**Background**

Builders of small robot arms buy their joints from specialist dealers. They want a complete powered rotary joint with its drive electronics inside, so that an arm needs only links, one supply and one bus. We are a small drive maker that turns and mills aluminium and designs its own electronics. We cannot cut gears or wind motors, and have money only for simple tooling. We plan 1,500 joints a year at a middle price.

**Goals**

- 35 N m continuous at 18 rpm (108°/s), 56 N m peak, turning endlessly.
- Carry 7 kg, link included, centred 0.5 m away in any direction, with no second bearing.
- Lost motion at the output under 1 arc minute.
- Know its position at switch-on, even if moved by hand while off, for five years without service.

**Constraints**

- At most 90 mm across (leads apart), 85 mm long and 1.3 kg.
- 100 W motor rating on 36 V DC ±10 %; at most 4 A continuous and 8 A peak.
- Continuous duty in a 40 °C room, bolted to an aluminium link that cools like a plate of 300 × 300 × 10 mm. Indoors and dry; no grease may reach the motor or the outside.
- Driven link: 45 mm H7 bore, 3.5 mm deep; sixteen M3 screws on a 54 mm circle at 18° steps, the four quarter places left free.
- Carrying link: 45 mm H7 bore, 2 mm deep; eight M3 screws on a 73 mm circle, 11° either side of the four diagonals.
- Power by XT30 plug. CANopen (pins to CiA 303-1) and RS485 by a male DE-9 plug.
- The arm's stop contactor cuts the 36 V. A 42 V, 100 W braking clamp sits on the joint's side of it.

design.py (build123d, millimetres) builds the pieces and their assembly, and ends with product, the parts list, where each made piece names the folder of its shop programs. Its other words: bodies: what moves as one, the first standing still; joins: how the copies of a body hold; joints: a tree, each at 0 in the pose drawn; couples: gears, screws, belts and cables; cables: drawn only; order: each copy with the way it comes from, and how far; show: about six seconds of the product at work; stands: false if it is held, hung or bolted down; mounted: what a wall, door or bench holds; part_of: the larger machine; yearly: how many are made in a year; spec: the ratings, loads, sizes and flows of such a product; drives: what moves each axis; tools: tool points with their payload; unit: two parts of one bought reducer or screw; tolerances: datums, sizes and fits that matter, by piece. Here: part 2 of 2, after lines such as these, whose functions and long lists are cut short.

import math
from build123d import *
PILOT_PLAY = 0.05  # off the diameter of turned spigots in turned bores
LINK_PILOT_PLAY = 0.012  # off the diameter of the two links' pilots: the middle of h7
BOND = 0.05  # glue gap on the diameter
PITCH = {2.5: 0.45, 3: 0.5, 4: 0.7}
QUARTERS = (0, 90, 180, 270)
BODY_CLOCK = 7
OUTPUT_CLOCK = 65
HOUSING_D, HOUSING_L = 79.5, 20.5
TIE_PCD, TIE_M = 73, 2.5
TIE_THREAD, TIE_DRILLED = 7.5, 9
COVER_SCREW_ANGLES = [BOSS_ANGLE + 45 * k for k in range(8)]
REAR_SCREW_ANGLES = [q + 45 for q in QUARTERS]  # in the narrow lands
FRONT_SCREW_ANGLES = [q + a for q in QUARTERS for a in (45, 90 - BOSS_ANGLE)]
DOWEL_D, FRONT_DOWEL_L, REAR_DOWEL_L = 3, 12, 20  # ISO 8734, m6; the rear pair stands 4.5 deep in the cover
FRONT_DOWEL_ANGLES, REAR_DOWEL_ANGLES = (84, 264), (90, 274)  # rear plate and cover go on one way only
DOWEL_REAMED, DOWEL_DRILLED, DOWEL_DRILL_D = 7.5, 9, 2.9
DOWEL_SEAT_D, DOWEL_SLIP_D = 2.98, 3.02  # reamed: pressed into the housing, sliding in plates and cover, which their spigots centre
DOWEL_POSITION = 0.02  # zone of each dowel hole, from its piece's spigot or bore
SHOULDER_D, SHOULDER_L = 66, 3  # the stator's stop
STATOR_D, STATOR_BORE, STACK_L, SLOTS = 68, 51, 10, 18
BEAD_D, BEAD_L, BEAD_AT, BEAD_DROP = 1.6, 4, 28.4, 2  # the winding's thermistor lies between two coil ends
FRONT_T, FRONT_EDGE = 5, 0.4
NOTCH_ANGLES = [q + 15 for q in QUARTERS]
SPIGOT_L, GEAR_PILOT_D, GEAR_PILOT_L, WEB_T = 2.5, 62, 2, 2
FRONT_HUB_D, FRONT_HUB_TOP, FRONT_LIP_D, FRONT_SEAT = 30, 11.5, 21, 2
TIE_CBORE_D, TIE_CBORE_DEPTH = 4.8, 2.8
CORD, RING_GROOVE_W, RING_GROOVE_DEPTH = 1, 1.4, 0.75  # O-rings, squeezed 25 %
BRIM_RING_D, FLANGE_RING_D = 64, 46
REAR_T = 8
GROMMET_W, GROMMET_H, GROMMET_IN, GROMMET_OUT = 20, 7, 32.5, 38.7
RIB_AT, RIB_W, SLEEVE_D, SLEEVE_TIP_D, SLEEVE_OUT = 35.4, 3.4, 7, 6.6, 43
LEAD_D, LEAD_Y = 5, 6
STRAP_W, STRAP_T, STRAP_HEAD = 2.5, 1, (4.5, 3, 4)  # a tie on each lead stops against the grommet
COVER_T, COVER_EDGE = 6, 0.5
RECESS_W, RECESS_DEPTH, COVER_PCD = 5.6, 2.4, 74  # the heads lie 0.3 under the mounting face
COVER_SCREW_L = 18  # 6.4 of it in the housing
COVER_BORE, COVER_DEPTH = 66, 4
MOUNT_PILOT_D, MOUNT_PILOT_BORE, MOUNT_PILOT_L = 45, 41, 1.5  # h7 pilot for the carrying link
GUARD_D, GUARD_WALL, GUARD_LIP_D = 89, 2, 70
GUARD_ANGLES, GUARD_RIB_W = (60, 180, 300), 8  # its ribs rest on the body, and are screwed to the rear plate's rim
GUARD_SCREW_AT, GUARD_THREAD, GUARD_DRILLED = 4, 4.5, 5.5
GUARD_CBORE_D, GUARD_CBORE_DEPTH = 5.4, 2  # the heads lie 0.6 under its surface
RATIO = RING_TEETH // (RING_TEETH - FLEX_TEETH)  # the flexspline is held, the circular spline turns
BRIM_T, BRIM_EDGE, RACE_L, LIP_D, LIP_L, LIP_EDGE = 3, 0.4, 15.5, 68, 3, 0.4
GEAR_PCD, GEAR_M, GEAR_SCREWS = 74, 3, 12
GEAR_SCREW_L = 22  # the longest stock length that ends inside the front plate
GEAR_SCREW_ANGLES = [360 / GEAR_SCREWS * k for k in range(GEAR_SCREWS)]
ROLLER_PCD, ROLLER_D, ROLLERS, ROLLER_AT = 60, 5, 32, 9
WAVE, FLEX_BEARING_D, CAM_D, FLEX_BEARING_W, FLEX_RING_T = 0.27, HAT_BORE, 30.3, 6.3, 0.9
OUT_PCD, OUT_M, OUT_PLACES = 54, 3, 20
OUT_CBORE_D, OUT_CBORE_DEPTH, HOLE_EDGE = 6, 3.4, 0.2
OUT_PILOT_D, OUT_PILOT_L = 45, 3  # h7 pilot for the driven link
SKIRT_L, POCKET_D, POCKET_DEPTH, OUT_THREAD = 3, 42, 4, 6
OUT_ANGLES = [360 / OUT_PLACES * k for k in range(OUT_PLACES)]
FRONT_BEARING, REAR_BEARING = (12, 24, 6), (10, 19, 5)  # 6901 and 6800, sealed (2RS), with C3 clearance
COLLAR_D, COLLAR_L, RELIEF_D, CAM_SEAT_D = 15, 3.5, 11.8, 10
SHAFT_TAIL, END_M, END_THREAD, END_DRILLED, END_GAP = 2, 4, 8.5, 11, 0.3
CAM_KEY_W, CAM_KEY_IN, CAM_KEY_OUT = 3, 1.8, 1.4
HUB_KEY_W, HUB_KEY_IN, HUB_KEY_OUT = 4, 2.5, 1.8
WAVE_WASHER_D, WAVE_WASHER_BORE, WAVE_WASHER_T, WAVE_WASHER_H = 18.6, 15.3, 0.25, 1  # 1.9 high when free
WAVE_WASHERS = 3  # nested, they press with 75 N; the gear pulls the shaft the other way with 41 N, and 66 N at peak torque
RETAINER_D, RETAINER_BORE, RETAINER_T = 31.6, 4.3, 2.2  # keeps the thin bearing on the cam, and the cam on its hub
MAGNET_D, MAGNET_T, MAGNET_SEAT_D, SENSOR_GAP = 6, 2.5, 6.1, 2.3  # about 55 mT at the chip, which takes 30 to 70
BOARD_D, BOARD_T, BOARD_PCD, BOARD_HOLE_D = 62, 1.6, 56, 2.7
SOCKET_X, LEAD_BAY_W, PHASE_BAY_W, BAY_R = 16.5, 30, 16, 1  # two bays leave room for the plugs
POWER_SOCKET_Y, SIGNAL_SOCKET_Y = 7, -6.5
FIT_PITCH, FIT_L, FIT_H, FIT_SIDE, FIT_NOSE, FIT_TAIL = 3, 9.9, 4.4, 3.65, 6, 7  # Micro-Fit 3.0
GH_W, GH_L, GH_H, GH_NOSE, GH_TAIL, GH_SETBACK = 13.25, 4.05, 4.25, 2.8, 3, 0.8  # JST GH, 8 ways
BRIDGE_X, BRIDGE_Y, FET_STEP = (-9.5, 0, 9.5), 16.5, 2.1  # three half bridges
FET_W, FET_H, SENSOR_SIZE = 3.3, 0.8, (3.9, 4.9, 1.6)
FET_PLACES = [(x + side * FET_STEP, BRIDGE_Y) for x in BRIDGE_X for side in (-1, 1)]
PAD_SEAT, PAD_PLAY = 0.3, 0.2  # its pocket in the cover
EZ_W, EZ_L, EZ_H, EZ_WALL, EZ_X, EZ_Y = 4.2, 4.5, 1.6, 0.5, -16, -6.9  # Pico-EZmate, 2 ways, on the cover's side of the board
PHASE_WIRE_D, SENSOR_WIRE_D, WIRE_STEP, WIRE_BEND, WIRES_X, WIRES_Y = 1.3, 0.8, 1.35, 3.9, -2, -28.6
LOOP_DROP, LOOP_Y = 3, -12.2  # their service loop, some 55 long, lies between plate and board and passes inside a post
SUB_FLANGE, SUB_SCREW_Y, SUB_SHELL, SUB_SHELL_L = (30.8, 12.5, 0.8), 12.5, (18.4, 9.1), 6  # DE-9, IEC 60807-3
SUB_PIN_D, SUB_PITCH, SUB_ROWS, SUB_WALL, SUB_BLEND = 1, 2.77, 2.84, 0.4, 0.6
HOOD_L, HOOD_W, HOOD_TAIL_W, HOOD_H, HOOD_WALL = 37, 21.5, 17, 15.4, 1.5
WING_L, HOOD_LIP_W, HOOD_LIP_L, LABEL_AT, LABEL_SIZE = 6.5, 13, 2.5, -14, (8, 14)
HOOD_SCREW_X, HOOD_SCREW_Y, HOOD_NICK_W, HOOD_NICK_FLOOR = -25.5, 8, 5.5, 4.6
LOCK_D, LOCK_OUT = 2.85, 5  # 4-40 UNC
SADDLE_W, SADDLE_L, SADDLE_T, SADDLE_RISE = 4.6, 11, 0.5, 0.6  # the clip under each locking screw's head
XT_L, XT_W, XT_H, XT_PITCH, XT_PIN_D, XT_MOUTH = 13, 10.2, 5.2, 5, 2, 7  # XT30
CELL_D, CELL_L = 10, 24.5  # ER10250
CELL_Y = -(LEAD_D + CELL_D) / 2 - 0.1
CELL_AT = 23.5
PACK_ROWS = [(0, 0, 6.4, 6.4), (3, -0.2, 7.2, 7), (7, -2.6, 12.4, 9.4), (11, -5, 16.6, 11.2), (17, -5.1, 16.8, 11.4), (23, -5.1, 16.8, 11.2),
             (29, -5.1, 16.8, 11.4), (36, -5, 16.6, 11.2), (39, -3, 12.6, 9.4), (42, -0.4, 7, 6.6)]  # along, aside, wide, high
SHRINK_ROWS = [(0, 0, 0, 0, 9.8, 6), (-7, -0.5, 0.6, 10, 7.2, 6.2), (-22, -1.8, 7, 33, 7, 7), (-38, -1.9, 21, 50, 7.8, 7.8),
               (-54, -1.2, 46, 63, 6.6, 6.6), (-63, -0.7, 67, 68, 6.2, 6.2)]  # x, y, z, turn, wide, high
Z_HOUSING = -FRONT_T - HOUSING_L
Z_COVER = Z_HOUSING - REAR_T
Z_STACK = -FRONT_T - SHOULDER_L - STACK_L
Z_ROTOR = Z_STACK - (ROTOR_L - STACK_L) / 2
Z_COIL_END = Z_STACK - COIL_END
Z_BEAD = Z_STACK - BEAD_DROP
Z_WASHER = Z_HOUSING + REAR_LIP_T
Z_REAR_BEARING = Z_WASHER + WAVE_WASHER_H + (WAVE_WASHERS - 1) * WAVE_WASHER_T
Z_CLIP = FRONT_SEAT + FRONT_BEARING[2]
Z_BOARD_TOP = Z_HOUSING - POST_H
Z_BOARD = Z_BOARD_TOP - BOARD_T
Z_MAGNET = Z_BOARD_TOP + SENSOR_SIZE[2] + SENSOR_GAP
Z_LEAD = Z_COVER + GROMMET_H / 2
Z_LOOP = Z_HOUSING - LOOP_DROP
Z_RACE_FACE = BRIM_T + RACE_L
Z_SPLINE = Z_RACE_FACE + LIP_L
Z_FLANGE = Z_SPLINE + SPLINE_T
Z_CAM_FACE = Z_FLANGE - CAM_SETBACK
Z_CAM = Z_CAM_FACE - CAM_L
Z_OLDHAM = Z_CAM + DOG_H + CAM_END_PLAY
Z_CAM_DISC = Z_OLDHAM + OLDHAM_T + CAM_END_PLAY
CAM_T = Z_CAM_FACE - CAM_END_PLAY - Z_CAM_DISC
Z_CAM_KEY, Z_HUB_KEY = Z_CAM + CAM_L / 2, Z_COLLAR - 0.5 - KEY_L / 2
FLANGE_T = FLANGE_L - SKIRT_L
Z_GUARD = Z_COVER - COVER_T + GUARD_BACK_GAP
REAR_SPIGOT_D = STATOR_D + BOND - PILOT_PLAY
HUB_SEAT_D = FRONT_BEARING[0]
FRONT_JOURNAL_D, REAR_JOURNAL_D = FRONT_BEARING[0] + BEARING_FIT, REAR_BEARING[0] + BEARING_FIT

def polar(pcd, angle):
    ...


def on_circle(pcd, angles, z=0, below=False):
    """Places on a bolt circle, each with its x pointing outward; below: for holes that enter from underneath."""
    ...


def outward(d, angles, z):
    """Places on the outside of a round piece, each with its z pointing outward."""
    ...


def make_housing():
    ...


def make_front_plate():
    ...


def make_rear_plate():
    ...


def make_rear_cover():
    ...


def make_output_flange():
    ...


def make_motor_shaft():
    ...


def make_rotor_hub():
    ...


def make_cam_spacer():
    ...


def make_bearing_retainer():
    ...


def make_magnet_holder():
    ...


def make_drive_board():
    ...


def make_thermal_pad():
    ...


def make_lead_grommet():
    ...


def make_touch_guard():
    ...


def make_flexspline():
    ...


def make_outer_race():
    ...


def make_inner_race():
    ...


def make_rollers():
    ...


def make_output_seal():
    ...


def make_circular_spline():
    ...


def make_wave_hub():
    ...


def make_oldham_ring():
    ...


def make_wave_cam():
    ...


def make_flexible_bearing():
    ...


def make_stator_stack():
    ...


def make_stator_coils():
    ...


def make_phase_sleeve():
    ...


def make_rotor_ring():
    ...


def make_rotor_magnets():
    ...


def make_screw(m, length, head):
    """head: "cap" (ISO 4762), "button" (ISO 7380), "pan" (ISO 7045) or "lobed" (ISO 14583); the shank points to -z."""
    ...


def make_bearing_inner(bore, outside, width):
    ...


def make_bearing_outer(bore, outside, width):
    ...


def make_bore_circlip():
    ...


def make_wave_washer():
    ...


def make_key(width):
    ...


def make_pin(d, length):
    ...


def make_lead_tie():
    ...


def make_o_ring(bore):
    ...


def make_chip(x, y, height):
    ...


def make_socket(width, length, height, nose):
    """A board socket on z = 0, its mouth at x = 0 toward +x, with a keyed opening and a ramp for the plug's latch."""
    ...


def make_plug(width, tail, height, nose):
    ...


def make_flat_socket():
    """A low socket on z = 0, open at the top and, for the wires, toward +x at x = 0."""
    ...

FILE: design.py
def make_flat_plug():
    """Pressed in from above, until its two ribs snap under the socket's walls; its nose is the key."""
    inner = EZ_W - 2 * EZ_WALL
    with BuildPart() as plug:
        with BuildSketch(Plane.XY.offset(EZ_WALL / 2)):
            Rectangle(EZ_L - 2 * EZ_WALL, inner, align=(Align.MAX, Align.CENTER))
            Rectangle(EZ_L - EZ_WALL, inner / 2, align=(Align.MAX, Align.CENTER))
        extrude(amount=EZ_H - EZ_WALL / 2)
        with Locations(*[(-EZ_L / 2, side * (inner / 2 - 0.1), EZ_H / 2) for side in (-1, 1)]):
            Cylinder(0.4, EZ_L / 3, rotation=(0, 90, 0))
    return plug.part


# ======== bought: the plugs on the leads; each points along +x ========

def d_shape(inset, x):
    with BuildSketch(Plane.YZ.offset(x)) as shape:
        Trapezoid(SUB_SHELL[0] - 2.2 * inset, SUB_SHELL[1] - 2 * inset, 80, rotation=180)
        fillet(shape.vertices(), 2.9 - inset)
    return shape.sketch


def sub_pin_places():
    return [((k - (n - 1) / 2) * SUB_PITCH, side * SUB_ROWS / 2) for side, n in ((1, 5), (-1, 4)) for k in range(n)]


def make_sub_shell():
    wide, high, thick = SUB_FLANGE
    with BuildPart() as shell:
        with BuildSketch(Plane.YZ):
            RectangleRounded(wide, high, 1.6)
            with Locations((-SUB_SCREW_Y, 0), (SUB_SCREW_Y, 0)):
                Circle(1.6, mode=Mode.SUBTRACT)
        extrude(amount=-thick)
        extrude(d_shape(0, -4), amount=4 + SUB_SHELL_L)
        fillet(max(shell.faces().filter_by(Plane.YZ).filter_by_position(Axis.X, -0.1, 0.1)[0].inner_wires(), key=lambda w: w.length).edges(), SUB_BLEND)
        extrude(d_shape(SUB_WALL, -4), amount=4 + SUB_SHELL_L, mode=Mode.SUBTRACT)
        with Locations(*[(4, y, side * (SUB_SHELL[1] / 2 + 0.55)) for y in (-3.8, 0, 3.8) for side in (-1, 1)]):
            Sphere(0.8, mode=Mode.SUBTRACT)  # grounding dimples
    return shell.part


def make_sub_insert():
    with BuildPart() as insert:
        extrude(d_shape(SUB_WALL, -5), amount=5)
        with Locations(Plane.YZ):
            with Locations(*sub_pin_places()):
                Hole(SUB_PIN_D / 2)
    return insert.part


def make_sub_pins():
    with BuildPart() as pins:
        with BuildSketch(Plane.YZ.offset(-8)):
            with Locations(*sub_pin_places()):
                Circle(SUB_PIN_D / 2)
        extrude(amount=7.4 + SUB_SHELL_L)
        fillet(pins.edges().group_by(Axis.X)[-1], 0.4)
    return pins.part


def make_hood_half():
    wide, high, thick = SUB_FLANGE
    waist = HOOD_SCREW_X - HOOD_NICK_W
    with BuildPart() as half:
        with BuildSketch() as plan:
            Polygon((-thick, HOOD_W / 2), (waist, HOOD_W / 2), (-HOOD_L, HOOD_TAIL_W / 2), (-HOOD_L, -HOOD_TAIL_W / 2),
                    (waist, -HOOD_W / 2), (-thick, -HOOD_W / 2), align=None)
            fillet(plan.vertices().sort_by(Axis.X)[:4], 2.5)
        extrude(amount=HOOD_H / 2)
        fillet(half.edges().group_by(Axis.Z)[-1], 0.9)
        with BuildSketch(Plane.YZ.offset(-thick)):  # wings for the locking screws
            RectangleRounded(wide, high, 1.6)
            Rectangle(wide, high, align=(Align.CENTER, Align.MAX), mode=Mode.SUBTRACT)
        extrude(amount=-WING_L)
        with BuildSketch(Plane.XZ) as lip:  # hooks over the flange
            Polygon((-3, HOOD_H / 2), (HOOD_LIP_L, HOOD_H / 2), (HOOD_LIP_L, high / 2 - 1), (0, high / 2 - 1), (0, high / 2), (-3, high / 2), align=None)
            fillet(lip.vertices().group_by(Axis.X)[-1], 0.8)
        extrude(amount=HOOD_LIP_W / 2, both=True)
        with Locations((-thick, 0, 0)):
            Box(-HOOD_SCREW_X - HOOD_NICK_W, HOOD_W - 2 * HOOD_WALL, HOOD_H - 3 * HOOD_WALL, align=(Align.MAX, Align.CENTER, Align.CENTER), mode=Mode.SUBTRACT)
        with BuildSketch(Plane.XY.offset(HOOD_NICK_FLOOR)):
            with Locations(*[(HOOD_SCREW_X, side * (HOOD_SCREW_Y + 1)) for side in (-1, 1)]):
                RectangleRounded(HOOD_NICK_W, 9, 1)
        extrude(amount=HOOD_H, mode=Mode.SUBTRACT)
        with BuildSketch(Plane.XY.offset(HOOD_H / 2)):
            with Locations((LABEL_AT, 0)):
                RectangleRounded(*LABEL_SIZE, 0.8)
        extrude(amount=-0.5, mode=Mode.SUBTRACT)
        with Locations((HOOD_SCREW_X, -HOOD_SCREW_Y), (HOOD_SCREW_X, HOOD_SCREW_Y)):
            Hole(1.1)
        with Locations(Plane.YZ):
            Hole(LEAD_D / 2)
            with Locations((-SUB_SCREW_Y, 0), (SUB_SCREW_Y, 0)):
                Hole(1.45)
        with BuildSketch(Plane.YZ.offset(-thick - WING_L)):  # room for the heads of the locking screws
            with Locations((-SUB_SCREW_Y, 0), (SUB_SCREW_Y, 0)):
                Circle(2.4)
        extrude(amount=-3.5, mode=Mode.SUBTRACT)
    return half.part


def make_lock_clip():
    with BuildPart() as clip:
        half = [(0, SADDLE_L / 2), (0, SADDLE_L / 2 - 1.5), (-SADDLE_RISE, SADDLE_L / 2 - 2.7)]
        face = half + [(x, -z) for x, z in half[::-1]]
        with BuildSketch(Plane.XZ.offset(SUB_SCREW_Y - SUB_FLANGE[0] / 2)):  # flush with the wing's side
            Polygon(*face[::-1], *[(x - SADDLE_T, z) for x, z in face], align=None)
        extrude(amount=SADDLE_W)
        with Locations(Plane.YZ):
            Hole(LOCK_D / 2)
    return clip.part


def make_hood_nut():
    with BuildPart() as nut:
        with BuildSketch():
            RegularPolygon(2, 6, major_radius=False, rotation=30)
            Circle(1, mode=Mode.SUBTRACT)
        extrude(amount=1.6)
    return nut.part


def make_xt30_body():
    with BuildPart() as body:
        with BuildSketch(Plane.YZ) as face:
            Rectangle(XT_W, XT_H)
            fillet(face.vertices().group_by(Axis.X)[-1], 2.2)  # the round end is the key
            fillet(face.vertices().group_by(Axis.X)[0], 0.6)
        extrude(amount=-XT_L)
        with BuildSketch(Plane.YZ) as mouth:
            Rectangle(XT_W - 1.2, XT_H - 1.2)
            fillet(mouth.vertices().group_by(Axis.X)[-1], 1.6)
        extrude(amount=-XT_MOUTH, mode=Mode.SUBTRACT)
        with Locations(Plane.YZ):
            with Locations((-XT_PITCH / 2, 0), (XT_PITCH / 2, 0)):
                Hole(XT_PIN_D / 2)
    return body.part


def make_xt30_pins():
    with BuildPart() as pins:
        with BuildSketch(Plane.YZ.offset(-XT_L - 2)):
            with Locations((-XT_PITCH / 2, 0), (XT_PITCH / 2, 0)):
                Circle(XT_PIN_D / 2)
        extrude(amount=XT_L + 1)
        fillet(pins.edges().group_by(Axis.X)[-1], 0.7)
        with Locations((-1, -XT_PITCH / 2, 0), (-1, XT_PITCH / 2, 0)):  # the pins are slit crosswise
            Box(8, 0.3, 3, mode=Mode.SUBTRACT)
            Box(8, 3, 0.3, mode=Mode.SUBTRACT)
    return pins.part


def shrink_planes():
    return [Plane(origin=(x, y, z), x_dir=(0, 1, 0), z_dir=(-math.cos(math.radians(turn)), 0, math.sin(math.radians(turn))))
            for x, y, z, turn, _, _ in SHRINK_ROWS]


def make_power_sleeve():
    with BuildPart() as sleeve:
        for wall, mode in ((0, Mode.ADD), (0.4, Mode.SUBTRACT)):
            for plane, row in zip(shrink_planes(), SHRINK_ROWS):
                with BuildSketch(plane):
                    Ellipse(row[4] / 2 + 0.01 - wall, row[5] / 2 - wall)
            loft(mode=mode)
    return sleeve.part


def make_cell():
    with BuildPart() as cell:
        with Locations((CELL_AT, CELL_Y, 0)):
            Cylinder(CELL_D / 2, CELL_L, rotation=(0, 90, 0))
    return cell.part


def make_cell_sleeve():
    cell = make_cell()
    with BuildPart() as sleeve:
        for along, aside, wide, high in PACK_ROWS:
            with BuildSketch(Plane.YZ.offset(along)):
                with Locations((aside, 0)):
                    RectangleRounded(wide, high, 0.48 * high)
        loft(ruled=True)
        add(cell, mode=Mode.SUBTRACT)
        with Locations((CELL_AT, CELL_Y / 2, 0)):  # the sleeve bridges the gap between cell and lead
            Box(CELL_L, -CELL_Y, 0.8 * LEAD_D, mode=Mode.SUBTRACT)
        with Locations(Plane.YZ):
            Hole(LEAD_D / 2)
    return sleeve.part



def posed(x, y, z, yaw, pitch, roll):
    return Pos(x, y, z) * Rot(0, 0, yaw) * Rot(0, pitch, 0) * Rot(roll, 0, 0)


JOINT = Pos(0, 0, GUARD_D / 2) * Plane.YZ.location * Rot(0, 0, BODY_CLOCK)
OUTPUT = JOINT * Rot(0, 0, OUTPUT_CLOCK)
SIGNAL_PLUG = posed(122, 17.3, 9.5, -46, 5, -10)
POWER_PLUG = posed(146.4, 136.4, 5.5, -36, 0, 76)
POWER_SLEEVE = POWER_PLUG * Pos(-XT_L, 0, 0)
CELL_PACK = posed(47.5, 57.5, 24.5, -8, 15.5, -3)
POWER_SOCKET = JOINT * Pos(SOCKET_X, POWER_SOCKET_Y, Z_BOARD_TOP)
SIGNAL_SOCKET = JOINT * Pos(SOCKET_X - GH_SETBACK, SIGNAL_SOCKET_Y, Z_BOARD_TOP)
PHASE_SOCKET = JOINT * Rot(0, 0, 180) * Pos(SOCKET_X, 0, Z_BOARD_TOP)
SENSOR_SOCKET = JOINT * Pos(EZ_X, EZ_Y, Z_BOARD) * Rot(0, 180, 0)
POWER_W, PHASE_W = 2 * FIT_PITCH + FIT_SIDE, 3 * FIT_PITCH + FIT_SIDE


def at(z):
    return JOINT * Pos(0, 0, z)


if __name__ == "__main__":
    gear_screw, flange_screw = make_screw(GEAR_M, GEAR_SCREW_L, "cap"), make_screw(OUT_M, 12, "cap")
    front_screw, rear_screw = make_screw(TIE_M, 8, "cap"), make_screw(TIE_M, 10, "cap")
    cover_screw, board_screw = make_screw(TIE_M, COVER_SCREW_L, "lobed"), make_screw(TIE_M, 6, "button")
    hood_screw, hood_nut, hood_half = make_screw(2, 12, "pan"), make_hood_nut(), make_hood_half()
    lock_reach = SUB_FLANGE[2] + WING_L
    lock_seat = lock_reach + SADDLE_RISE + SADDLE_T
    lock_screw, lock_clip = make_screw(LOCK_D, lock_seat + LOCK_OUT, "pan"), make_lock_clip()
    front_dowel, rear_dowel = make_pin(DOWEL_D, FRONT_DOWEL_L), make_pin(DOWEL_D, REAR_DOWEL_L)
    mosfet, lead_tie, wave_washer = make_chip(FET_W, FET_W, FET_H), make_lead_tie(), make_wave_washer()
    assembly = Compound(children=[
        at(Z_HOUSING) * make_housing(),  # Finned housing-1
        JOINT * make_front_plate(),  # Front plate-1
        at(Z_HOUSING) * make_rear_plate(),  # Rear plate-1
        at(Z_COVER) * make_rear_cover(),  # Rear cover-1
        *[JOINT * place * front_dowel for place in on_circle(TIE_PCD, FRONT_DOWEL_ANGLES, -FRONT_T - DOWEL_REAMED)],  # Front dowel
        *[JOINT * place * rear_dowel for place in on_circle(TIE_PCD, REAR_DOWEL_ANGLES, Z_HOUSING + DOWEL_REAMED, True)],  # Rear dowel
        *[JOINT * place * front_screw for place in on_circle(TIE_PCD, FRONT_SCREW_ANGLES, -TIE_CBORE_DEPTH)],  # Front plate screw
        *[JOINT * place * rear_screw for place in on_circle(TIE_PCD, REAR_SCREW_ANGLES, Z_COVER + TIE_CBORE_DEPTH, True)],  # Rear plate screw
        *[JOINT * place * cover_screw for place in on_circle(COVER_PCD, COVER_SCREW_ANGLES, Z_COVER - COVER_T + RECESS_DEPTH, True)],  # Cover screw
        at(Z_GUARD) * make_touch_guard(),  # Touch guard-1
        *[JOINT * place * board_screw for place in outward(GUARD_D - 2 * GUARD_CBORE_DEPTH, GUARD_ANGLES, Z_HOUSING - GUARD_SCREW_AT)],  # Guard screw
        at(Z_STACK) * make_stator_stack(),  # Stator stack-1
        at(Z_STACK) * make_stator_coils(),  # Stator coils-1
        JOINT * Pos(0, WIRES_Y, Z_COIL_END) * make_phase_sleeve(),  # Phase wire sleeve-1
        JOINT * Pos(0, -BEAD_AT + BEAD_L / 2, Z_BEAD) * Rot(90, 0, 0) * make_pin(BEAD_D, BEAD_L),  # Winding thermistor-1
        at(Z_ROTOR) * make_rotor_ring(),  # Rotor ring-1
        at(Z_ROTOR) * make_rotor_magnets(),  # Rotor magnets-1
        at(Z_ROTOR) * make_rotor_hub(),  # Rotor hub-1
        JOINT * make_motor_shaft(),  # Motor shaft-1
        at(FRONT_SEAT) * make_bearing_inner(*FRONT_BEARING),  # Front bearing inner ring-1
        at(FRONT_SEAT) * make_bearing_outer(*FRONT_BEARING),  # Front bearing outer ring-1
        at(Z_CLIP) * make_bore_circlip(),  # Bore circlip-1
        at(Z_CLIP) * make_cam_spacer(),  # Cam spacer-1
        at(Z_REAR_BEARING) * make_bearing_inner(*REAR_BEARING),  # Rear bearing inner ring-1
        at(Z_REAR_BEARING) * make_bearing_outer(*REAR_BEARING),  # Rear bearing outer ring-1
        *[at(Z_WASHER + k * WAVE_WASHER_T) * wave_washer for k in range(WAVE_WASHERS)],  # Wave washer
        at(Z_MAGNET) * make_magnet_holder(),  # Magnet holder-1
        at(Z_MAGNET) * make_pin(MAGNET_D, MAGNET_T),  # Encoder magnet-1
        at(CORD / 2 - RING_GROOVE_DEPTH) * make_o_ring(BRIM_RING_D),  # Brim O-ring-1
        JOINT * make_flexspline(),  # Flexspline-1
        JOINT * make_outer_race(),  # Output bearing outer ring-1
        JOINT * make_rollers(),  # Crossed rollers-1
        JOINT * make_output_seal(),  # Output lip seal-1
        OUTPUT * make_inner_race(),  # Output bearing inner ring-1
        OUTPUT * Pos(0, 0, Z_SPLINE) * make_circular_spline(),  # Circular spline-1
        *[JOINT * place * front_screw for place in on_circle(GEAR_PCD, NOTCH_ANGLES, 0, True)],  # Brim screw
        *[JOINT * place * gear_screw for place in on_circle(GEAR_PCD, GEAR_SCREW_ANGLES, Z_RACE_FACE)],  # Gear screw
        JOINT * Pos(HUB_SEAT_D / 2 - HUB_KEY_IN, 0, Z_HUB_KEY) * Rot(0, 90, 0) * make_key(HUB_KEY_W),  # Hub key-1
        JOINT * Pos(CAM_SEAT_D / 2 - CAM_KEY_IN, 0, Z_CAM_KEY) * Rot(0, 90, 0) * make_key(CAM_KEY_W),  # Parallel key-1
        at(Z_CAM) * make_wave_hub(),  # Wave generator hub-1
        at(Z_OLDHAM) * make_oldham_ring(),  # Oldham ring-1
        at(Z_CAM_DISC) * make_wave_cam(),  # Wave generator cam-1
        at(Z_CAM_DISC + CAM_T - FLEX_BEARING_W / 2) * make_flexible_bearing(),  # Wave generator bearing-1
        at(Z_CAM_FACE) * make_bearing_retainer(),  # Bearing retainer-1
        at(Z_CAM_FACE + RETAINER_T) * make_screw(END_M, 8, "button"),  # End screw-1
        at(Z_FLANGE + RING_GROOVE_DEPTH - CORD / 2) * make_o_ring(FLANGE_RING_D),  # Flange O-ring-1
        OUTPUT * Pos(0, 0, Z_FLANGE) * make_output_flange(),  # Output flange-1
        *[OUTPUT * place * flange_screw for place in on_circle(OUT_PCD, QUARTERS, Z_FLANGE + FLANGE_T - OUT_CBORE_DEPTH)],  # Flange screw
        at(Z_BOARD) * make_drive_board(),  # Drive board-1
        *[JOINT * place * board_screw for place in on_circle(BOARD_PCD, REAR_SCREW_ANGLES, Z_BOARD, True)],  # Board screw
        at(Z_BOARD_TOP) * make_chip(*SENSOR_SIZE),  # Encoder chip-1
        *[JOINT * Pos(x, y, Z_BOARD - FET_H) * mosfet for x, y in FET_PLACES],  # MOSFET
        JOINT * Pos(0, BRIDGE_Y, Z_COVER - COVER_DEPTH - PAD_SEAT) * make_thermal_pad(),  # Thermal pad-1
        POWER_SOCKET * make_socket(POWER_W, FIT_L, FIT_H, FIT_NOSE),  # Power socket-1
        POWER_SOCKET * make_plug(POWER_W, FIT_TAIL, FIT_H, FIT_NOSE),  # Power inner plug-1
        PHASE_SOCKET * make_socket(PHASE_W, FIT_L, FIT_H, FIT_NOSE),  # Phase socket-1
        PHASE_SOCKET * make_plug(PHASE_W, FIT_TAIL, FIT_H, FIT_NOSE),  # Phase plug-1
        SIGNAL_SOCKET * make_socket(GH_W, GH_L, GH_H, GH_NOSE),  # Signal socket-1
        SIGNAL_SOCKET * make_plug(GH_W, GH_TAIL, GH_H, GH_NOSE),  # Signal inner plug-1
        SENSOR_SOCKET * make_flat_socket(),  # Thermistor socket-1
        SENSOR_SOCKET * make_flat_plug(),  # Thermistor plug-1
        JOINT * Pos(RIB_AT, 0, Z_LEAD) * make_lead_grommet(),  # Lead grommet-1
        *[JOINT * Pos(GROMMET_IN - STRAP_HEAD[0] / 2, side * LEAD_Y, Z_LEAD) * Rot(turn, 0, 0) * lead_tie for side, turn in ((1, 0), (-1, 180))],  # Lead tie
        SIGNAL_PLUG * make_sub_shell(),  # DE9 shell-1
        SIGNAL_PLUG * make_sub_insert(),  # DE9 insert-1
        SIGNAL_PLUG * make_sub_pins(),  # DE9 pins-1
        *[SIGNAL_PLUG * Rot(turn, 0, 0) * hood_half for turn in (0, 180)],  # Hood half
        *[SIGNAL_PLUG * Pos(HOOD_SCREW_X, side * HOOD_SCREW_Y, HOOD_NICK_FLOOR) * hood_screw for side in (-1, 1)],  # Hood screw
        *[SIGNAL_PLUG * Pos(HOOD_SCREW_X, side * HOOD_SCREW_Y, -HOOD_NICK_FLOOR) * Rot(180, 0, 0) * hood_nut for side in (-1, 1)],  # Hood nut
        *[SIGNAL_PLUG * Rot(turn, 0, 0) * Pos(-lock_reach, SUB_SCREW_Y, 0) * lock_clip for turn in (180, 0)],  # Locking screw clip
        *[SIGNAL_PLUG * Pos(-lock_seat, side * SUB_SCREW_Y, 0) * Rot(0, -90, 0) * lock_screw for side in (-1, 1)],  # Locking screw
        POWER_PLUG * make_xt30_body(),  # XT30 body-1
        POWER_PLUG * make_xt30_pins(),  # XT30 pins-1
        POWER_SLEEVE * make_power_sleeve(),  # Power lead sleeve-1
        CELL_PACK * make_cell(),  # Backup cell-1
        CELL_PACK * make_cell_sleeve(),  # Cell sleeve-1
    ])


def point(place, x, y, z):
    return [round(v, 2) for v in (place * Pos(x, y, z)).position]


def way(place, x, y, z):
    return [round(v, 3) for v in (place * Pos(x, y, z)).position - place.position]


def via(place, spot, heading=(1, 0, 0)):
    return ["body", point(place, *spot), way(place, *heading)]


def out_of_motor(aside):
    """A lead's way from the coil ends through the window, and along the rear plate until it heads for -x."""
    x, turn_y = WIRES_X + aside, WIRES_Y + WIRE_BEND
    return [via(JOINT, (x, WIRES_Y, Z_COIL_END), (0, 0, -1)), via(JOINT, (x, WIRES_Y, Z_LOOP + WIRE_BEND), (0, 0, -1)),
            via(JOINT, (x, turn_y, Z_LOOP), (0, 1, 0)), via(JOINT, (WIRES_X + turn_y - LOOP_Y, LOOP_Y + aside, Z_LOOP), (-1, 0, 0))]


def phase_wire(side):
    """The three lie side by side, and turn back into the tail of their plug."""
    tail_x, r, y, z = -SOCKET_X - FIT_TAIL, WIRE_BEND + (1 + side) * WIRE_STEP, LOOP_Y - side * WIRE_STEP, Z_BOARD_TOP + FIT_H / 2
    return [*out_of_motor(-side * WIRE_STEP), via(JOINT, (tail_x, y, Z_LOOP), (-1, 0, 0)),
            via(JOINT, (tail_x - r, y + r, (Z_LOOP + z) / 2), (0, 1, -0.2)), via(JOINT, (tail_x, side * FIT_PITCH, z))]


def thermistor_lead():
    """Beside the phase wires, then through the board's bay to the cover's side."""
    z, x = Z_BOARD - EZ_H / 2, -SOCKET_X - WIRE_BEND
    r = (Z_LOOP - z) / 2
    return [via(JOINT, (0, WIRES_Y, Z_BEAD - BEAD_D / 2), (0.3, 0, -1)), *out_of_motor(2 * WIRE_STEP)[1:], via(JOINT, (x, EZ_Y, Z_LOOP), (-1, 0, 0)),
            via(JOINT, (x - r, EZ_Y, z + r), (0, 0, -1)), via(JOINT, (x, EZ_Y, z)), via(JOINT, (EZ_X, EZ_Y, z))]


def copies(name, count):
    return [f"{name}-{k + 1}" for k in range(count)]


def threads(m, pcd, angles, start, end):
    return [{"male": False, "d": m, "pitch": PITCH[m], "from": [*polar(pcd, a), start], "to": [*polar(pcd, a), end]} for a in angles]


def dowel_holes(d, angles, z):
    return [{"at": [*polar(TIE_PCD, a), z], "d": d, "size": "H7", "position": DOWEL_POSITION} for a in angles]


def bought(name, material, finish, grams, **more):
    return {"bought": name, "material": material, "finish": finish, "grams": grams, **more}


TABLE = Location()
FRONT, BACK, UP = [1, 0, 0], [-1, 0, 0], [0, 0, 1]
CENTRE = [0, 0, GUARD_D / 2]
GEAR = "strain wave reducer, hat type 17, 80 to 1, 35 N m, 56 N m peak, with Oldham coupling, on its own crossed roller bearing"
MOTOR = "frameless torque motor 68 x 10, bore 42, 0.64 N m, 1 N m peak, 36 V 100 W, class F, with 10k thermistor"
DE9 = "D-sub plug DE-9, male, with hood and locking screws"
XT30 = "power plug XT30, male, 15 A, with heat-shrink sleeve"
CELL = "lithium primary cell ER10250, 3.6 V, with polyfuse protection, in heat-shrink sleeve"
XT30_PARTS = ["XT30 body-1", "XT30 pins-1", "Power lead sleeve-1"]
CELL_PARTS = ["Backup cell-1", "Cell sleeve-1"]
SOLDERED = ["Encoder chip-1", *copies("MOSFET", 6), "Power socket-1", "Phase socket-1", "Signal socket-1", "Thermistor socket-1"]
WAVE_GENERATOR = ["Wave generator hub-1", "Oldham ring-1", "Wave generator cam-1", "Wave generator bearing-1"]

product = {
    "name": "Integrated servo joint 17-80, 100 W, 36 V",
    "yearly": 1500,
    "part_of": "robot arm",
    "stands": False,
    "mounted": ["Rear cover-1"],
    "pieces": {
        "Finned housing": {"folder": "finned_housing", "material": "aluminium 6063-T6", "finish": "anodised aluminium"},
        "Front plate": {"folder": "front_plate", "material": "aluminium 7075-T6", "finish": "anodised aluminium"},
        "Rear plate": {"folder": "rear_plate", "material": "aluminium 6061-T6", "finish": "anodised aluminium"},
        "Rear cover": {"folder": "rear_cover", "material": "aluminium 6061-T6", "finish": "anodised aluminium"},
        "Output flange": {"folder": "output_flange", "material": "aluminium 6061-T6", "finish": "bright aluminium"},
        "Motor shaft": {"folder": "motor_shaft", "material": "alloy steel 42CrMo4", "finish": "bright steel"},
        "Rotor hub": {"folder": "rotor_hub", "material": "aluminium 7075-T6", "finish": "aluminium"},
        "Cam spacer": {"folder": "cam_spacer", "material": "free-cutting steel 11SMnPb30", "finish": "blackened steel"},
        "Bearing retainer": {"folder": "bearing_retainer", "material": "free-cutting steel 11SMnPb30", "finish": "blackened steel"},
        "Magnet holder": {"folder": "magnet_holder", "material": "brass C360", "finish": "brass"},
        "Drive board": {"folder": "drive_board", "material": "FR4", "finish": "green"},
        "Thermal pad": {"folder": "thermal_pad", "material": "silicone", "finish": "light blue silicone"},
        "Lead grommet": {"folder": "lead_grommet", "material": "rubber EPDM", "finish": "black rubber"},
        "Touch guard": {"folder": "touch_guard", "material": "nylon PA12", "finish": "black plastic"},
        "Flexspline": bought(GEAR, "alloy steel", "grey steel", 58),
        "Output bearing outer ring": bought(GEAR, "bearing steel", "blackened steel", 228,
                                            threads=threads(TIE_M, GEAR_PCD, NOTCH_ANGLES, BRIM_T, BRIM_T + TIE_THREAD)),
        "Output bearing inner ring": bought(GEAR, "bearing steel", "blackened steel", 110,
                                            threads=threads(OUT_M, OUT_PCD, OUT_ANGLES, Z_SPLINE, Z_SPLINE - OUT_THREAD)),
        "Crossed rollers": bought(GEAR, "bearing steel", "bright steel", 24),
        "Output lip seal": bought(GEAR, "rubber NBR", "black rubber", 2),
        "Circular spline": bought(GEAR, "ductile iron", "blackened steel", 49),
        "Wave generator hub": bought(GEAR, "alloy steel", "bright steel", 15),
        "Oldham ring": bought(GEAR, "alloy steel", "bright steel", 7),
        "Wave generator cam": bought(GEAR, "alloy steel", "bright steel", 21),
        "Wave generator bearing": bought(GEAR, "bearing steel", "bright steel", 18),
        "Stator stack": bought(MOTOR, "laminated silicon steel", "steel", 76),
        "Stator coils": bought(MOTOR, "copper, varnished", "copper", 55),
        "Phase wire sleeve": bought(MOTOR, "silicone", "white silicone", 0.1),
        "Winding thermistor": bought(MOTOR, "epoxy", "black plastic", 0.02),
        "Rotor ring": bought(MOTOR, "steel", "steel", 24),
        "Rotor magnets": bought(MOTOR, "neodymium magnets", "nickel", 23),
        "Front bearing inner ring": {"bought": "BEARING 6901"},
        "Front bearing outer ring": {"bought": "BEARING 6901"},
        "Rear bearing inner ring": {"bought": "BEARING 6800"},
        "Rear bearing outer ring": {"bought": "BEARING 6800"},
        "Bore circlip": bought("bore circlip DIN 472 24 x 1.2, groove 25.2 x 1.3", "spring steel", "blackened spring steel", 1.4),
        "Wave washer": bought("wave spring washer for bearing 626, 18.6 x 15.3 x 0.25, 25 N", "spring steel", "bright steel", 0.17, flexible=True),
        "Parallel key": bought("parallel key DIN6885 A 3 x 3 x 8, steel C45", "steel C45", "bright steel", 0.51),
        "Hub key": bought("parallel key DIN6885 A 4 x 4 x 8, steel C45", "steel C45", "bright steel", 0.89),
        "Front dowel": bought("hardened dowel pin 3 m6 x 12, steel, ISO 8734", "hardened steel, 60 HRC", "ground steel", 0.66),
        "Rear dowel": bought("hardened dowel pin 3 m6 x 20, steel, ISO 8734", "hardened steel, 60 HRC", "ground steel", 1.1),
        "Brim O-ring": {"bought": "ORING 64x1", "material": "rubber NBR"},
        "Flange O-ring": {"bought": "ORING 46x1", "material": "rubber NBR"},
        "Encoder magnet": bought(f"diametric disc magnet {MAGNET_D} x {MAGNET_T}, NdFeB N35H, 120 C", "neodymium magnet", "nickel", 0.53),
        "Gear screw": {"bought": f"ISO4762 M{GEAR_M}x{GEAR_SCREW_L}", "finish": "blackened steel"},
        "Flange screw": {"bought": "ISO4762 M3x12", "finish": "blackened steel"},
        "Brim screw": {"bought": "ISO4762 M2.5x8", "finish": "blackened steel"},
        "Front plate screw": {"bought": "ISO4762 M2.5x8", "finish": "blackened steel"},
        "Rear plate screw": {"bought": "ISO4762 M2.5x10", "finish": "blackened steel"},
        "Cover screw": bought(f"hexalobular pan head screw ISO 14583 M{TIE_M}x{COVER_SCREW_L}, T8, class 10.9, zinc flake", "alloy steel", "zinc steel", 0.9,
                              threads=[{"male": True, "d": TIE_M, "pitch": PITCH[TIE_M], "from": [0, 0, 0], "to": [0, 0, -COVER_SCREW_L]}]),
        "Board screw": {"bought": "ISO7380 M2.5x6", "finish": "zinc steel"},
        "Guard screw": {"bought": "ISO7380 M2.5x6", "finish": "zinc steel"},
        "End screw": {"bought": "ISO7380 M4x8", "finish": "blackened steel"},
        "Encoder chip": bought("magnetic angle sensor TLE5012B, 15 bit, SO-8", "epoxy", "black plastic", 0.1),
        "MOSFET": bought("MOSFET CSD18543Q3A, 60 V 12 A", "epoxy", "black plastic", 0.03),
        "Power socket": bought("board socket Micro-Fit 3.0, 2 ways, 8.5 A", "PA6", "black plastic", 0.6),
        "Power inner plug": bought("crimp plug Micro-Fit 3.0, 2 ways, 8.5 A", "PA6", "black plastic", 0.5),
        "Phase socket": bought("board socket Micro-Fit 3.0, 3 ways, 8.5 A", "PA6", "black plastic", 0.8),

        "Phase plug": bought("crimp plug Micro-Fit 3.0, 3 ways, 8.5 A", "PA6", "black plastic", 0.7),
        "Signal socket": bought("board socket JST GH, 8 ways, 1 A", "PA6", "white plastic", 0.3),
        "Signal inner plug": bought("crimp plug JST GH, 8 ways, 1 A", "PA6", "white plastic", 0.2),
        "Thermistor socket": bought("board socket Pico-EZmate, 2 ways, 2 A", "PA6", "black plastic", 0.03),
        "Thermistor plug": bought("crimp plug Pico-EZmate, 2 ways, 2 A", "PA6", "white plastic", 0.03),
        "Lead tie": bought("cable tie 2.5 x 100, 80 N, cut short", "PA6", "black plastic", 0.1),
        "DE9 shell": bought(DE9, "steel", "nickel", 3.2),
        "DE9 insert": bought(DE9, "PBT", "grey plastic", 0.8),
        "DE9 pins": bought(DE9, "brass", "nickel", 0.8),
        "Hood half": bought(DE9, "ABS", "#7585b5 plastic", 3.6),
        "Hood screw": bought(DE9, "steel", "nickel", 0.4, threads=[{"male": True, "d": 2, "pitch": 0.4, "from": [0, 0, 0], "to": [0, 0, -12]}]),
        "Hood nut": bought(DE9, "steel", "nickel", 0.13, threads=[{"male": False, "d": 2, "pitch": 0.4, "from": [0, 0, 0], "to": [0, 0, 1.6]}]),
        "Locking screw": bought(DE9, "steel", "nickel", 0.9),
        "Locking screw clip": bought(DE9, "steel", "nickel", 0.15),
        "XT30 body": bought(XT30, "PA6", "#f0921e plastic", 0.5),
        "XT30 pins": bought(XT30, "brass", "gold", 0.6),
        "Power lead sleeve": bought(XT30, "rubber", "black rubber", 0.9),
        "Backup cell": bought(CELL, "steel", "nickel", 4.5),
        "Cell sleeve": bought(CELL, "rubber", "black rubber", 1.5),
    },
    "bodies": {
        "body": ["Finned housing-1"],
        "output": ["Output flange-1", "Output bearing inner ring-1", "Circular spline-1", "Flange O-ring-1", *copies("Flange screw", 4)],
        "rotor": ["Motor shaft-1", "Rotor hub-1", "Rotor ring-1", "Rotor magnets-1", "Front bearing inner ring-1", "Rear bearing inner ring-1",
                  "Hub key-1", "Cam spacer-1", "Parallel key-1", *WAVE_GENERATOR, "Bearing retainer-1", "End screw-1", "Magnet holder-1", "Encoder magnet-1"],
    },
    # The glue is retaining compound for 150 C. All screws in the body get thread locker, and the gear 10 g of grease
    "joins": [
        ["Stator stack-1", "Finned housing-1", "glue"],
        *[[pin, "Finned housing-1", "press"] for pin in copies("Front dowel", 2) + copies("Rear dowel", 2)],
        ["Rotor ring-1", "Rotor hub-1", "glue"],
        ["Rotor hub-1", "Motor shaft-1", "press"],
        ["Front bearing inner ring-1", "Motor shaft-1", "press"],
        ["Rear bearing inner ring-1", "Motor shaft-1", "press"],
        ["Magnet holder-1", "Motor shaft-1", "glue"],
        ["Encoder magnet-1", "Magnet holder-1", "glue"],
        *[[part, "Drive board-1", "solder"] for part in SOLDERED],
        ["Bore circlip-1", "Front plate-1", "snap"],
        ["Power inner plug-1", "Power socket-1", "snap"],
        ["Phase plug-1", "Phase socket-1", "snap"],
        ["Signal inner plug-1", "Signal socket-1", "snap"],
        ["Thermistor plug-1", "Thermistor socket-1", "snap"],
    ],
    # Datums: the face that seats, then the spigot or bore that centres
    "tolerances": {
        "Finned housing": {"datums": [[TIE_PCD / 2, 0, 0], [(STATOR_D + BOND) / 2, 0, HOUSING_L / 2]],
                           "features": dowel_holes(DOWEL_SEAT_D, REAR_DOWEL_ANGLES, DOWEL_REAMED / 2)
                           + dowel_holes(DOWEL_SEAT_D, FRONT_DOWEL_ANGLES, HOUSING_L - DOWEL_REAMED / 2)},
        "Front plate": {"datums": [[*polar(TIE_PCD, NOTCH_ANGLES[0]), -FRONT_T], [(SHOULDER_D - PILOT_PLAY) / 2, 0, -FRONT_T - SPIGOT_L / 2]],
                        "features": dowel_holes(DOWEL_SLIP_D, FRONT_DOWEL_ANGLES, -FRONT_T / 2)},
        "Rear plate": {"datums": [[-TIE_PCD / 2, 0, 0], [-REAR_SPIGOT_D / 2, 0, WEB_T / 2]],
                       "features": dowel_holes(DOWEL_SLIP_D, REAR_DOWEL_ANGLES, -REAR_T / 2)},
        "Rear cover": {"datums": [[-TIE_PCD / 2, 0, 0], [-COVER_BORE / 2, 0, -COVER_DEPTH / 2]],
                       "features": dowel_holes(DOWEL_SLIP_D, REAR_DOWEL_ANGLES, -COVER_T / 2)
                       + [{"at": [(MOUNT_PILOT_D - LINK_PILOT_PLAY) / 2, 0, -COVER_T - MOUNT_PILOT_L / 2], "size": "js7"}]},
        "Output flange": {"features": [{"at": [(OUT_PILOT_D - LINK_PILOT_PLAY) / 2, 0, FLANGE_T + OUT_PILOT_L / 2], "size": "js7"}]},
        # The journals are drawn at the middle of k5
        "Motor shaft": {"datums": [[(FRONT_JOURNAL_D + COLLAR_D) / 4, 0, FRONT_SEAT], [FRONT_JOURNAL_D / 2, 0, FRONT_SEAT + FRONT_BEARING[2] / 2]],
                        "features": [{"at": [FRONT_JOURNAL_D / 2, 0, FRONT_SEAT + FRONT_BEARING[2] / 2], "size": "js5"},
                                     {"at": [REAR_JOURNAL_D / 2, 0, Z_REAR_BEARING + REAR_BEARING[2] / 2], "size": "js5"}]},
    },
    "joints": [
        {"name": "output", "type": "hinge", "on": "body", "moves": "output", "at": [ROLLER_AT, 0, GUARD_D / 2], "axis": FRONT},
        {"name": "rotor", "type": "hinge", "on": "body", "moves": "rotor", "at": CENTRE, "axis": FRONT},
    ],
    "couples": [{"follows": "rotor", "drive": "output", "ratio": RATIO, "between": ["Wave generator bearing-1", "Circular spline-1"], "unit": True}],
    # 0.64 N m at 1500 rpm through 81 to 1 at 70 % gives 36 N m at 18.5 rpm, and 1 N m gives 57.
    # Heat: at rated torque and speed 126 W go in and 66 W come out; 60 W stay in the closed case (gear 34, motor 22, drive 4).
    #   The case alone sheds 0.5 W/K. Like any servo's, the rating holds on a mount that draws heat off the cover's bare face: an aluminium
    #   link equal to a plate 300 x 300 x 10 takes 0.9 W/K more, joints included. The case then rises 43 K, to 83 C in a room of 40 C,
    #   the board (105 C parts) to 95 C and the winding (class F) to 115 C. On a mount that takes no heat, full power is for a third of
    #   the time, 5 minutes at most. The drive lowers its current from 120 C at the winding's thermistor, or 100 C at the board's.
    #   These sums are for the bare case; its guard may cost 0.15 W/K before the board gets that hot.
    "drives": [{"joint": "output", "by": ["Stator stack-1", "Rotor magnets-1"], "rated": 35, "peak": 56, "speed": 108, "brake": False}],
    "tools": [{"on": "Output flange-1", "at": [Z_FLANGE + FLANGE_T, 0, GUARD_D / 2], "payload_kg": 7}],
    # Rails: 36 V, 3.5 A (7 A peak) from the machine's fused supply, by XT30 and power lead to J1.
    #   12 V, 0.1 A (U1) for the gate drivers; 5 V, 0.3 A (U2) and 3.3 V, 0.07 A (U3) for the bus ports and the encoder;
    #   3.3 V, 0.05 A (U4) for the controller and the two turn sensors, which the 3.6 V cell in the signal lead keeps alive.
    # Motor: Q1 to Q6 (60 V, 12 A) by J3 and three PTFE phase wires of 0.6 mm2. Its thermistor: by a flat twin lead and J4. No brake, no fan.
    # Encoder: on the board, facing the shaft's magnet, and off with the supply. Then two latches (U12, U13) follow the magnet a quarter turn
    #   apart, and wake the controller from standby to count each half turn: 6 uA in all, so the cell's 450 mAh last some 8 years.
    # J2 and the signal lead: six cores carry CANopen and RS485 to the DE-9, two end at the cell, which a diode on the board keeps from charging.
#   DE-9 pins, with CAN by CiA 303-1: 2 CAN_L (J2.1), 7 CAN_H (J2.2), 3 CAN ground (J2.3), 6 ground (J2.4), 1 RS485 A (J2.5), 8 RS485 B (J2.6);
#   4, 5 and 9 are free. Cell: minus J2.7, plus J2.8. XT30: plus, at its square end, J1.1; minus J1.2
    # Stop: the machine's stop button opens a contactor in the 36 V supply. The machine's braking clamp (42 V, 100 W) sits on the joint's side of
    #   that contactor, so it still takes the 46 W that the rated load gives back. Should the bus reach 44 V all the same, the controller's
    #   comparator shorts the motor through the three low switches, and the energy goes into the winding; D1 holds what is left under 54 V at 7 A.
    #   A heavy arm sinks when the supply is off; the same short damps it only while the drive's electronics still have power.
    "cables": [
        {"d": LEAD_D, "finish": "black rubber", "through": [  # power lead, 2 x 0.75 mm2
            via(POWER_SOCKET, (FIT_TAIL, 0, FIT_H / 2)), via(JOINT, (GROMMET_IN, LEAD_Y, Z_LEAD)), via(JOINT, (SLEEVE_OUT, LEAD_Y, Z_LEAD)),
            via(TABLE, (-14, 62, 54.5), (1, 0.25, -0.2)), via(TABLE, (13.8, 67.5, 46), (1, 0.4, -0.3)),
            *[via(POWER_SLEEVE * plane.location, (0, 0, 0), (0, 0, -1)) for plane in shrink_planes()[:0:-1]], via(POWER_SLEEVE, (-2, 0, 0))]},
        {"d": LEAD_D, "finish": "black rubber", "through": [  # signal lead, 8 x 0.14 mm2
            via(SIGNAL_SOCKET, (GH_TAIL, 0, GH_H / 2)), via(JOINT, (GROMMET_IN, -LEAD_Y, Z_LEAD)), via(JOINT, (SLEEVE_OUT, -LEAD_Y, Z_LEAD)),
            via(TABLE, (-12, 63, 43.5), (1, 0.1, -0.1)), via(TABLE, (15.8, 63, 36), (1, -0.1, -0.32)),
            via(CELL_PACK, (0, 0, 0)), via(CELL_PACK, (PACK_ROWS[-1][0], 0, 0)), via(SIGNAL_PLUG, (-HOOD_L, 0, 0)), via(SIGNAL_PLUG, (-8, 0, 0))]},
        *[{"d": PHASE_WIRE_D, "finish": colour, "through": phase_wire(side)}
          for side, colour in ((1, "red plastic"), (0, "white plastic"), (-1, "black plastic"))],
        {"d": SENSOR_WIRE_D, "finish": "blue plastic", "through": thermistor_lead()},
    ],
    "order": [
        {"put": ["Finned housing-1"]},
        {"put": copies("Front dowel", 2), "from": FRONT, "travel": 10},
        {"put": copies("Rear dowel", 2), "from": BACK, "travel": 10},
        {"put": ["Stator stack-1", "Stator coils-1", "Phase wire sleeve-1", "Winding thermistor-1"], "from": BACK, "travel": 30},
        {"group": "rotor", "steps": [
            {"put": ["Motor shaft-1"]},
            {"put": ["Hub key-1"], "from": way(JOINT, 1, 0, 0), "travel": 10},
            {"put": ["Rotor hub-1"], "from": BACK, "travel": 30},
            {"put": ["Rotor ring-1", "Rotor magnets-1"], "from": BACK, "travel": 25},
            {"put": ["Rear bearing inner ring-1", "Rear bearing outer ring-1"], "from": BACK, "travel": 15},
            {"put": ["Magnet holder-1"], "from": BACK, "travel": 15},
            {"put": ["Encoder magnet-1"], "from": BACK, "travel": 10},
            {"put": ["Front plate-1"], "from": FRONT, "travel": 40},
            {"put": ["Front bearing inner ring-1", "Front bearing outer ring-1"], "from": FRONT, "travel": 30},
            {"put": ["Bore circlip-1"], "from": FRONT, "travel": 25},
            {"put": ["Cam spacer-1"], "from": FRONT, "travel": 25},
            {"put": ["Parallel key-1"], "from": way(JOINT, 1, 0, 0), "travel": 10}]},
        {"put": ["@rotor"], "from": FRONT, "travel": 40},
        {"put": copies("Front plate screw", 8), "from": FRONT, "travel": 15},
        {"group": "rear plate", "steps": [
            {"put": ["Rear plate-1"]}, *[{"put": [washer], "from": FRONT, "travel": 12} for washer in copies("Wave washer", WAVE_WASHERS)]]},
        {"put": ["@rear plate"], "from": BACK, "travel": 25},
        {"put": copies("Rear plate screw", 4), "from": BACK, "travel": 20},
        {"put": ["Brim O-ring-1"], "from": FRONT, "travel": 35},
        {"group": "gear", "steps": [
            {"put": ["Output bearing outer ring-1", "Output bearing inner ring-1", "Crossed rollers-1", "Output lip seal-1", "Flexspline-1", "Circular spline-1"]},
            {"put": copies("Brim screw", 4), "from": BACK, "travel": 15}]},
        {"put": ["@gear"], "from": FRONT, "travel": 40},
        {"put": copies("Gear screw", GEAR_SCREWS), "from": FRONT, "travel": 35},
        # The cam bends the flexspline into mesh as it goes in, while the shaft is turned slowly
        {"put": WAVE_GENERATOR, "from": FRONT, "travel": 25},
        {"put": ["Bearing retainer-1"], "from": FRONT, "travel": 10},
        {"put": ["End screw-1"], "from": FRONT, "travel": 15},
        {"group": "flange", "steps": [{"put": ["Output flange-1"]}, {"put": ["Flange O-ring-1"], "from": BACK, "travel": 10}]},
        {"put": ["@flange"], "from": FRONT, "travel": 20},
        {"put": copies("Flange screw", 4), "from": FRONT, "travel": 25},
        # The plugs are on their leads. The service loop lets the board be held 20 clear of the rim, where their latches are made and undone
        {"group": "drive", "steps": [
            {"put": ["Drive board-1"]},
            {"put": [*copies("MOSFET", 6), "Thermistor socket-1"], "from": BACK, "travel": 10},
            {"put": ["Encoder chip-1", "Power socket-1", "Phase socket-1", "Signal socket-1"], "from": FRONT, "travel": 10},
            {"put": ["Phase plug-1"], "from": way(JOINT, -1, 0, 0), "travel": 25},
            {"put": ["Power inner plug-1", "Signal inner plug-1"], "from": way(JOINT, 1, 0, 0), "travel": 25}]},
        {"put": ["@drive"], "from": BACK, "travel": 25},
        {"put": copies("Board screw", 4), "from": BACK, "travel": 15},
        {"put": ["Thermistor plug-1"], "from": BACK, "travel": 10},
        # Grommet and ties go on the leads before the inner plugs are crimped, and drop into the seat with them
        {"put": ["Lead grommet-1"], "from": BACK, "travel": 15},
        {"put": copies("Lead tie", 2), "from": BACK, "travel": 15},
        {"group": "cover", "steps": [{"put": ["Rear cover-1"]}, {"put": ["Thermal pad-1"], "from": FRONT, "travel": 10}]},
        {"put": ["@cover"], "from": BACK, "travel": 20},
        {"put": copies("Cover screw", 8), "from": BACK, "travel": 25},
        {"put": ["Touch guard-1"], "from": FRONT, "travel": 80},
        *[{"put": [screw], "from": way(JOINT, *polar(2, a), 0), "travel": 15} for screw, a in zip(copies("Guard screw", 3), GUARD_ANGLES)],
        {"put": CELL_PARTS, "from": UP, "travel": 30},
        {"group": "signal plug", "steps": [
            {"put": ["DE9 shell-1", "DE9 insert-1", "DE9 pins-1"]},
            {"put": copies("Locking screw", 2) + copies("Locking screw clip", 2), "from": way(SIGNAL_PLUG, -1, 0, 0), "travel": 20},
            {"put": ["Hood half-2"], "from": way(SIGNAL_PLUG, 0, 0, -1), "travel": 15},
            {"put": ["Hood half-1"], "from": way(SIGNAL_PLUG, 0, 0, 1), "travel": 15},
            {"put": copies("Hood screw", 2), "from": way(SIGNAL_PLUG, 0, 0, 1), "travel": 20},
            {"put": copies("Hood nut", 2), "from": way(SIGNAL_PLUG, 0, 0, -1), "travel": 10}]},
        {"put": ["@signal plug"], "from": UP, "travel": 30},
        {"put": XT30_PARTS, "from": UP, "travel": 30},
    ],
    "show": [{"move": {"output": 180}, "seconds": 2}, {"move": {"output": -90}, "seconds": 2.8}, {"move": {"output": 0}, "seconds": 1.2}],
    "spec": {"grams": 1160, "volts": 36, "watts": 100, "loads": [{"joint": "output", "newton_metres": 56}],
             "mates": [["Output flange-1", f"PCD {OUT_PCD}"], ["Rear cover-1", f"PCD {TIE_PCD}"]]},
}
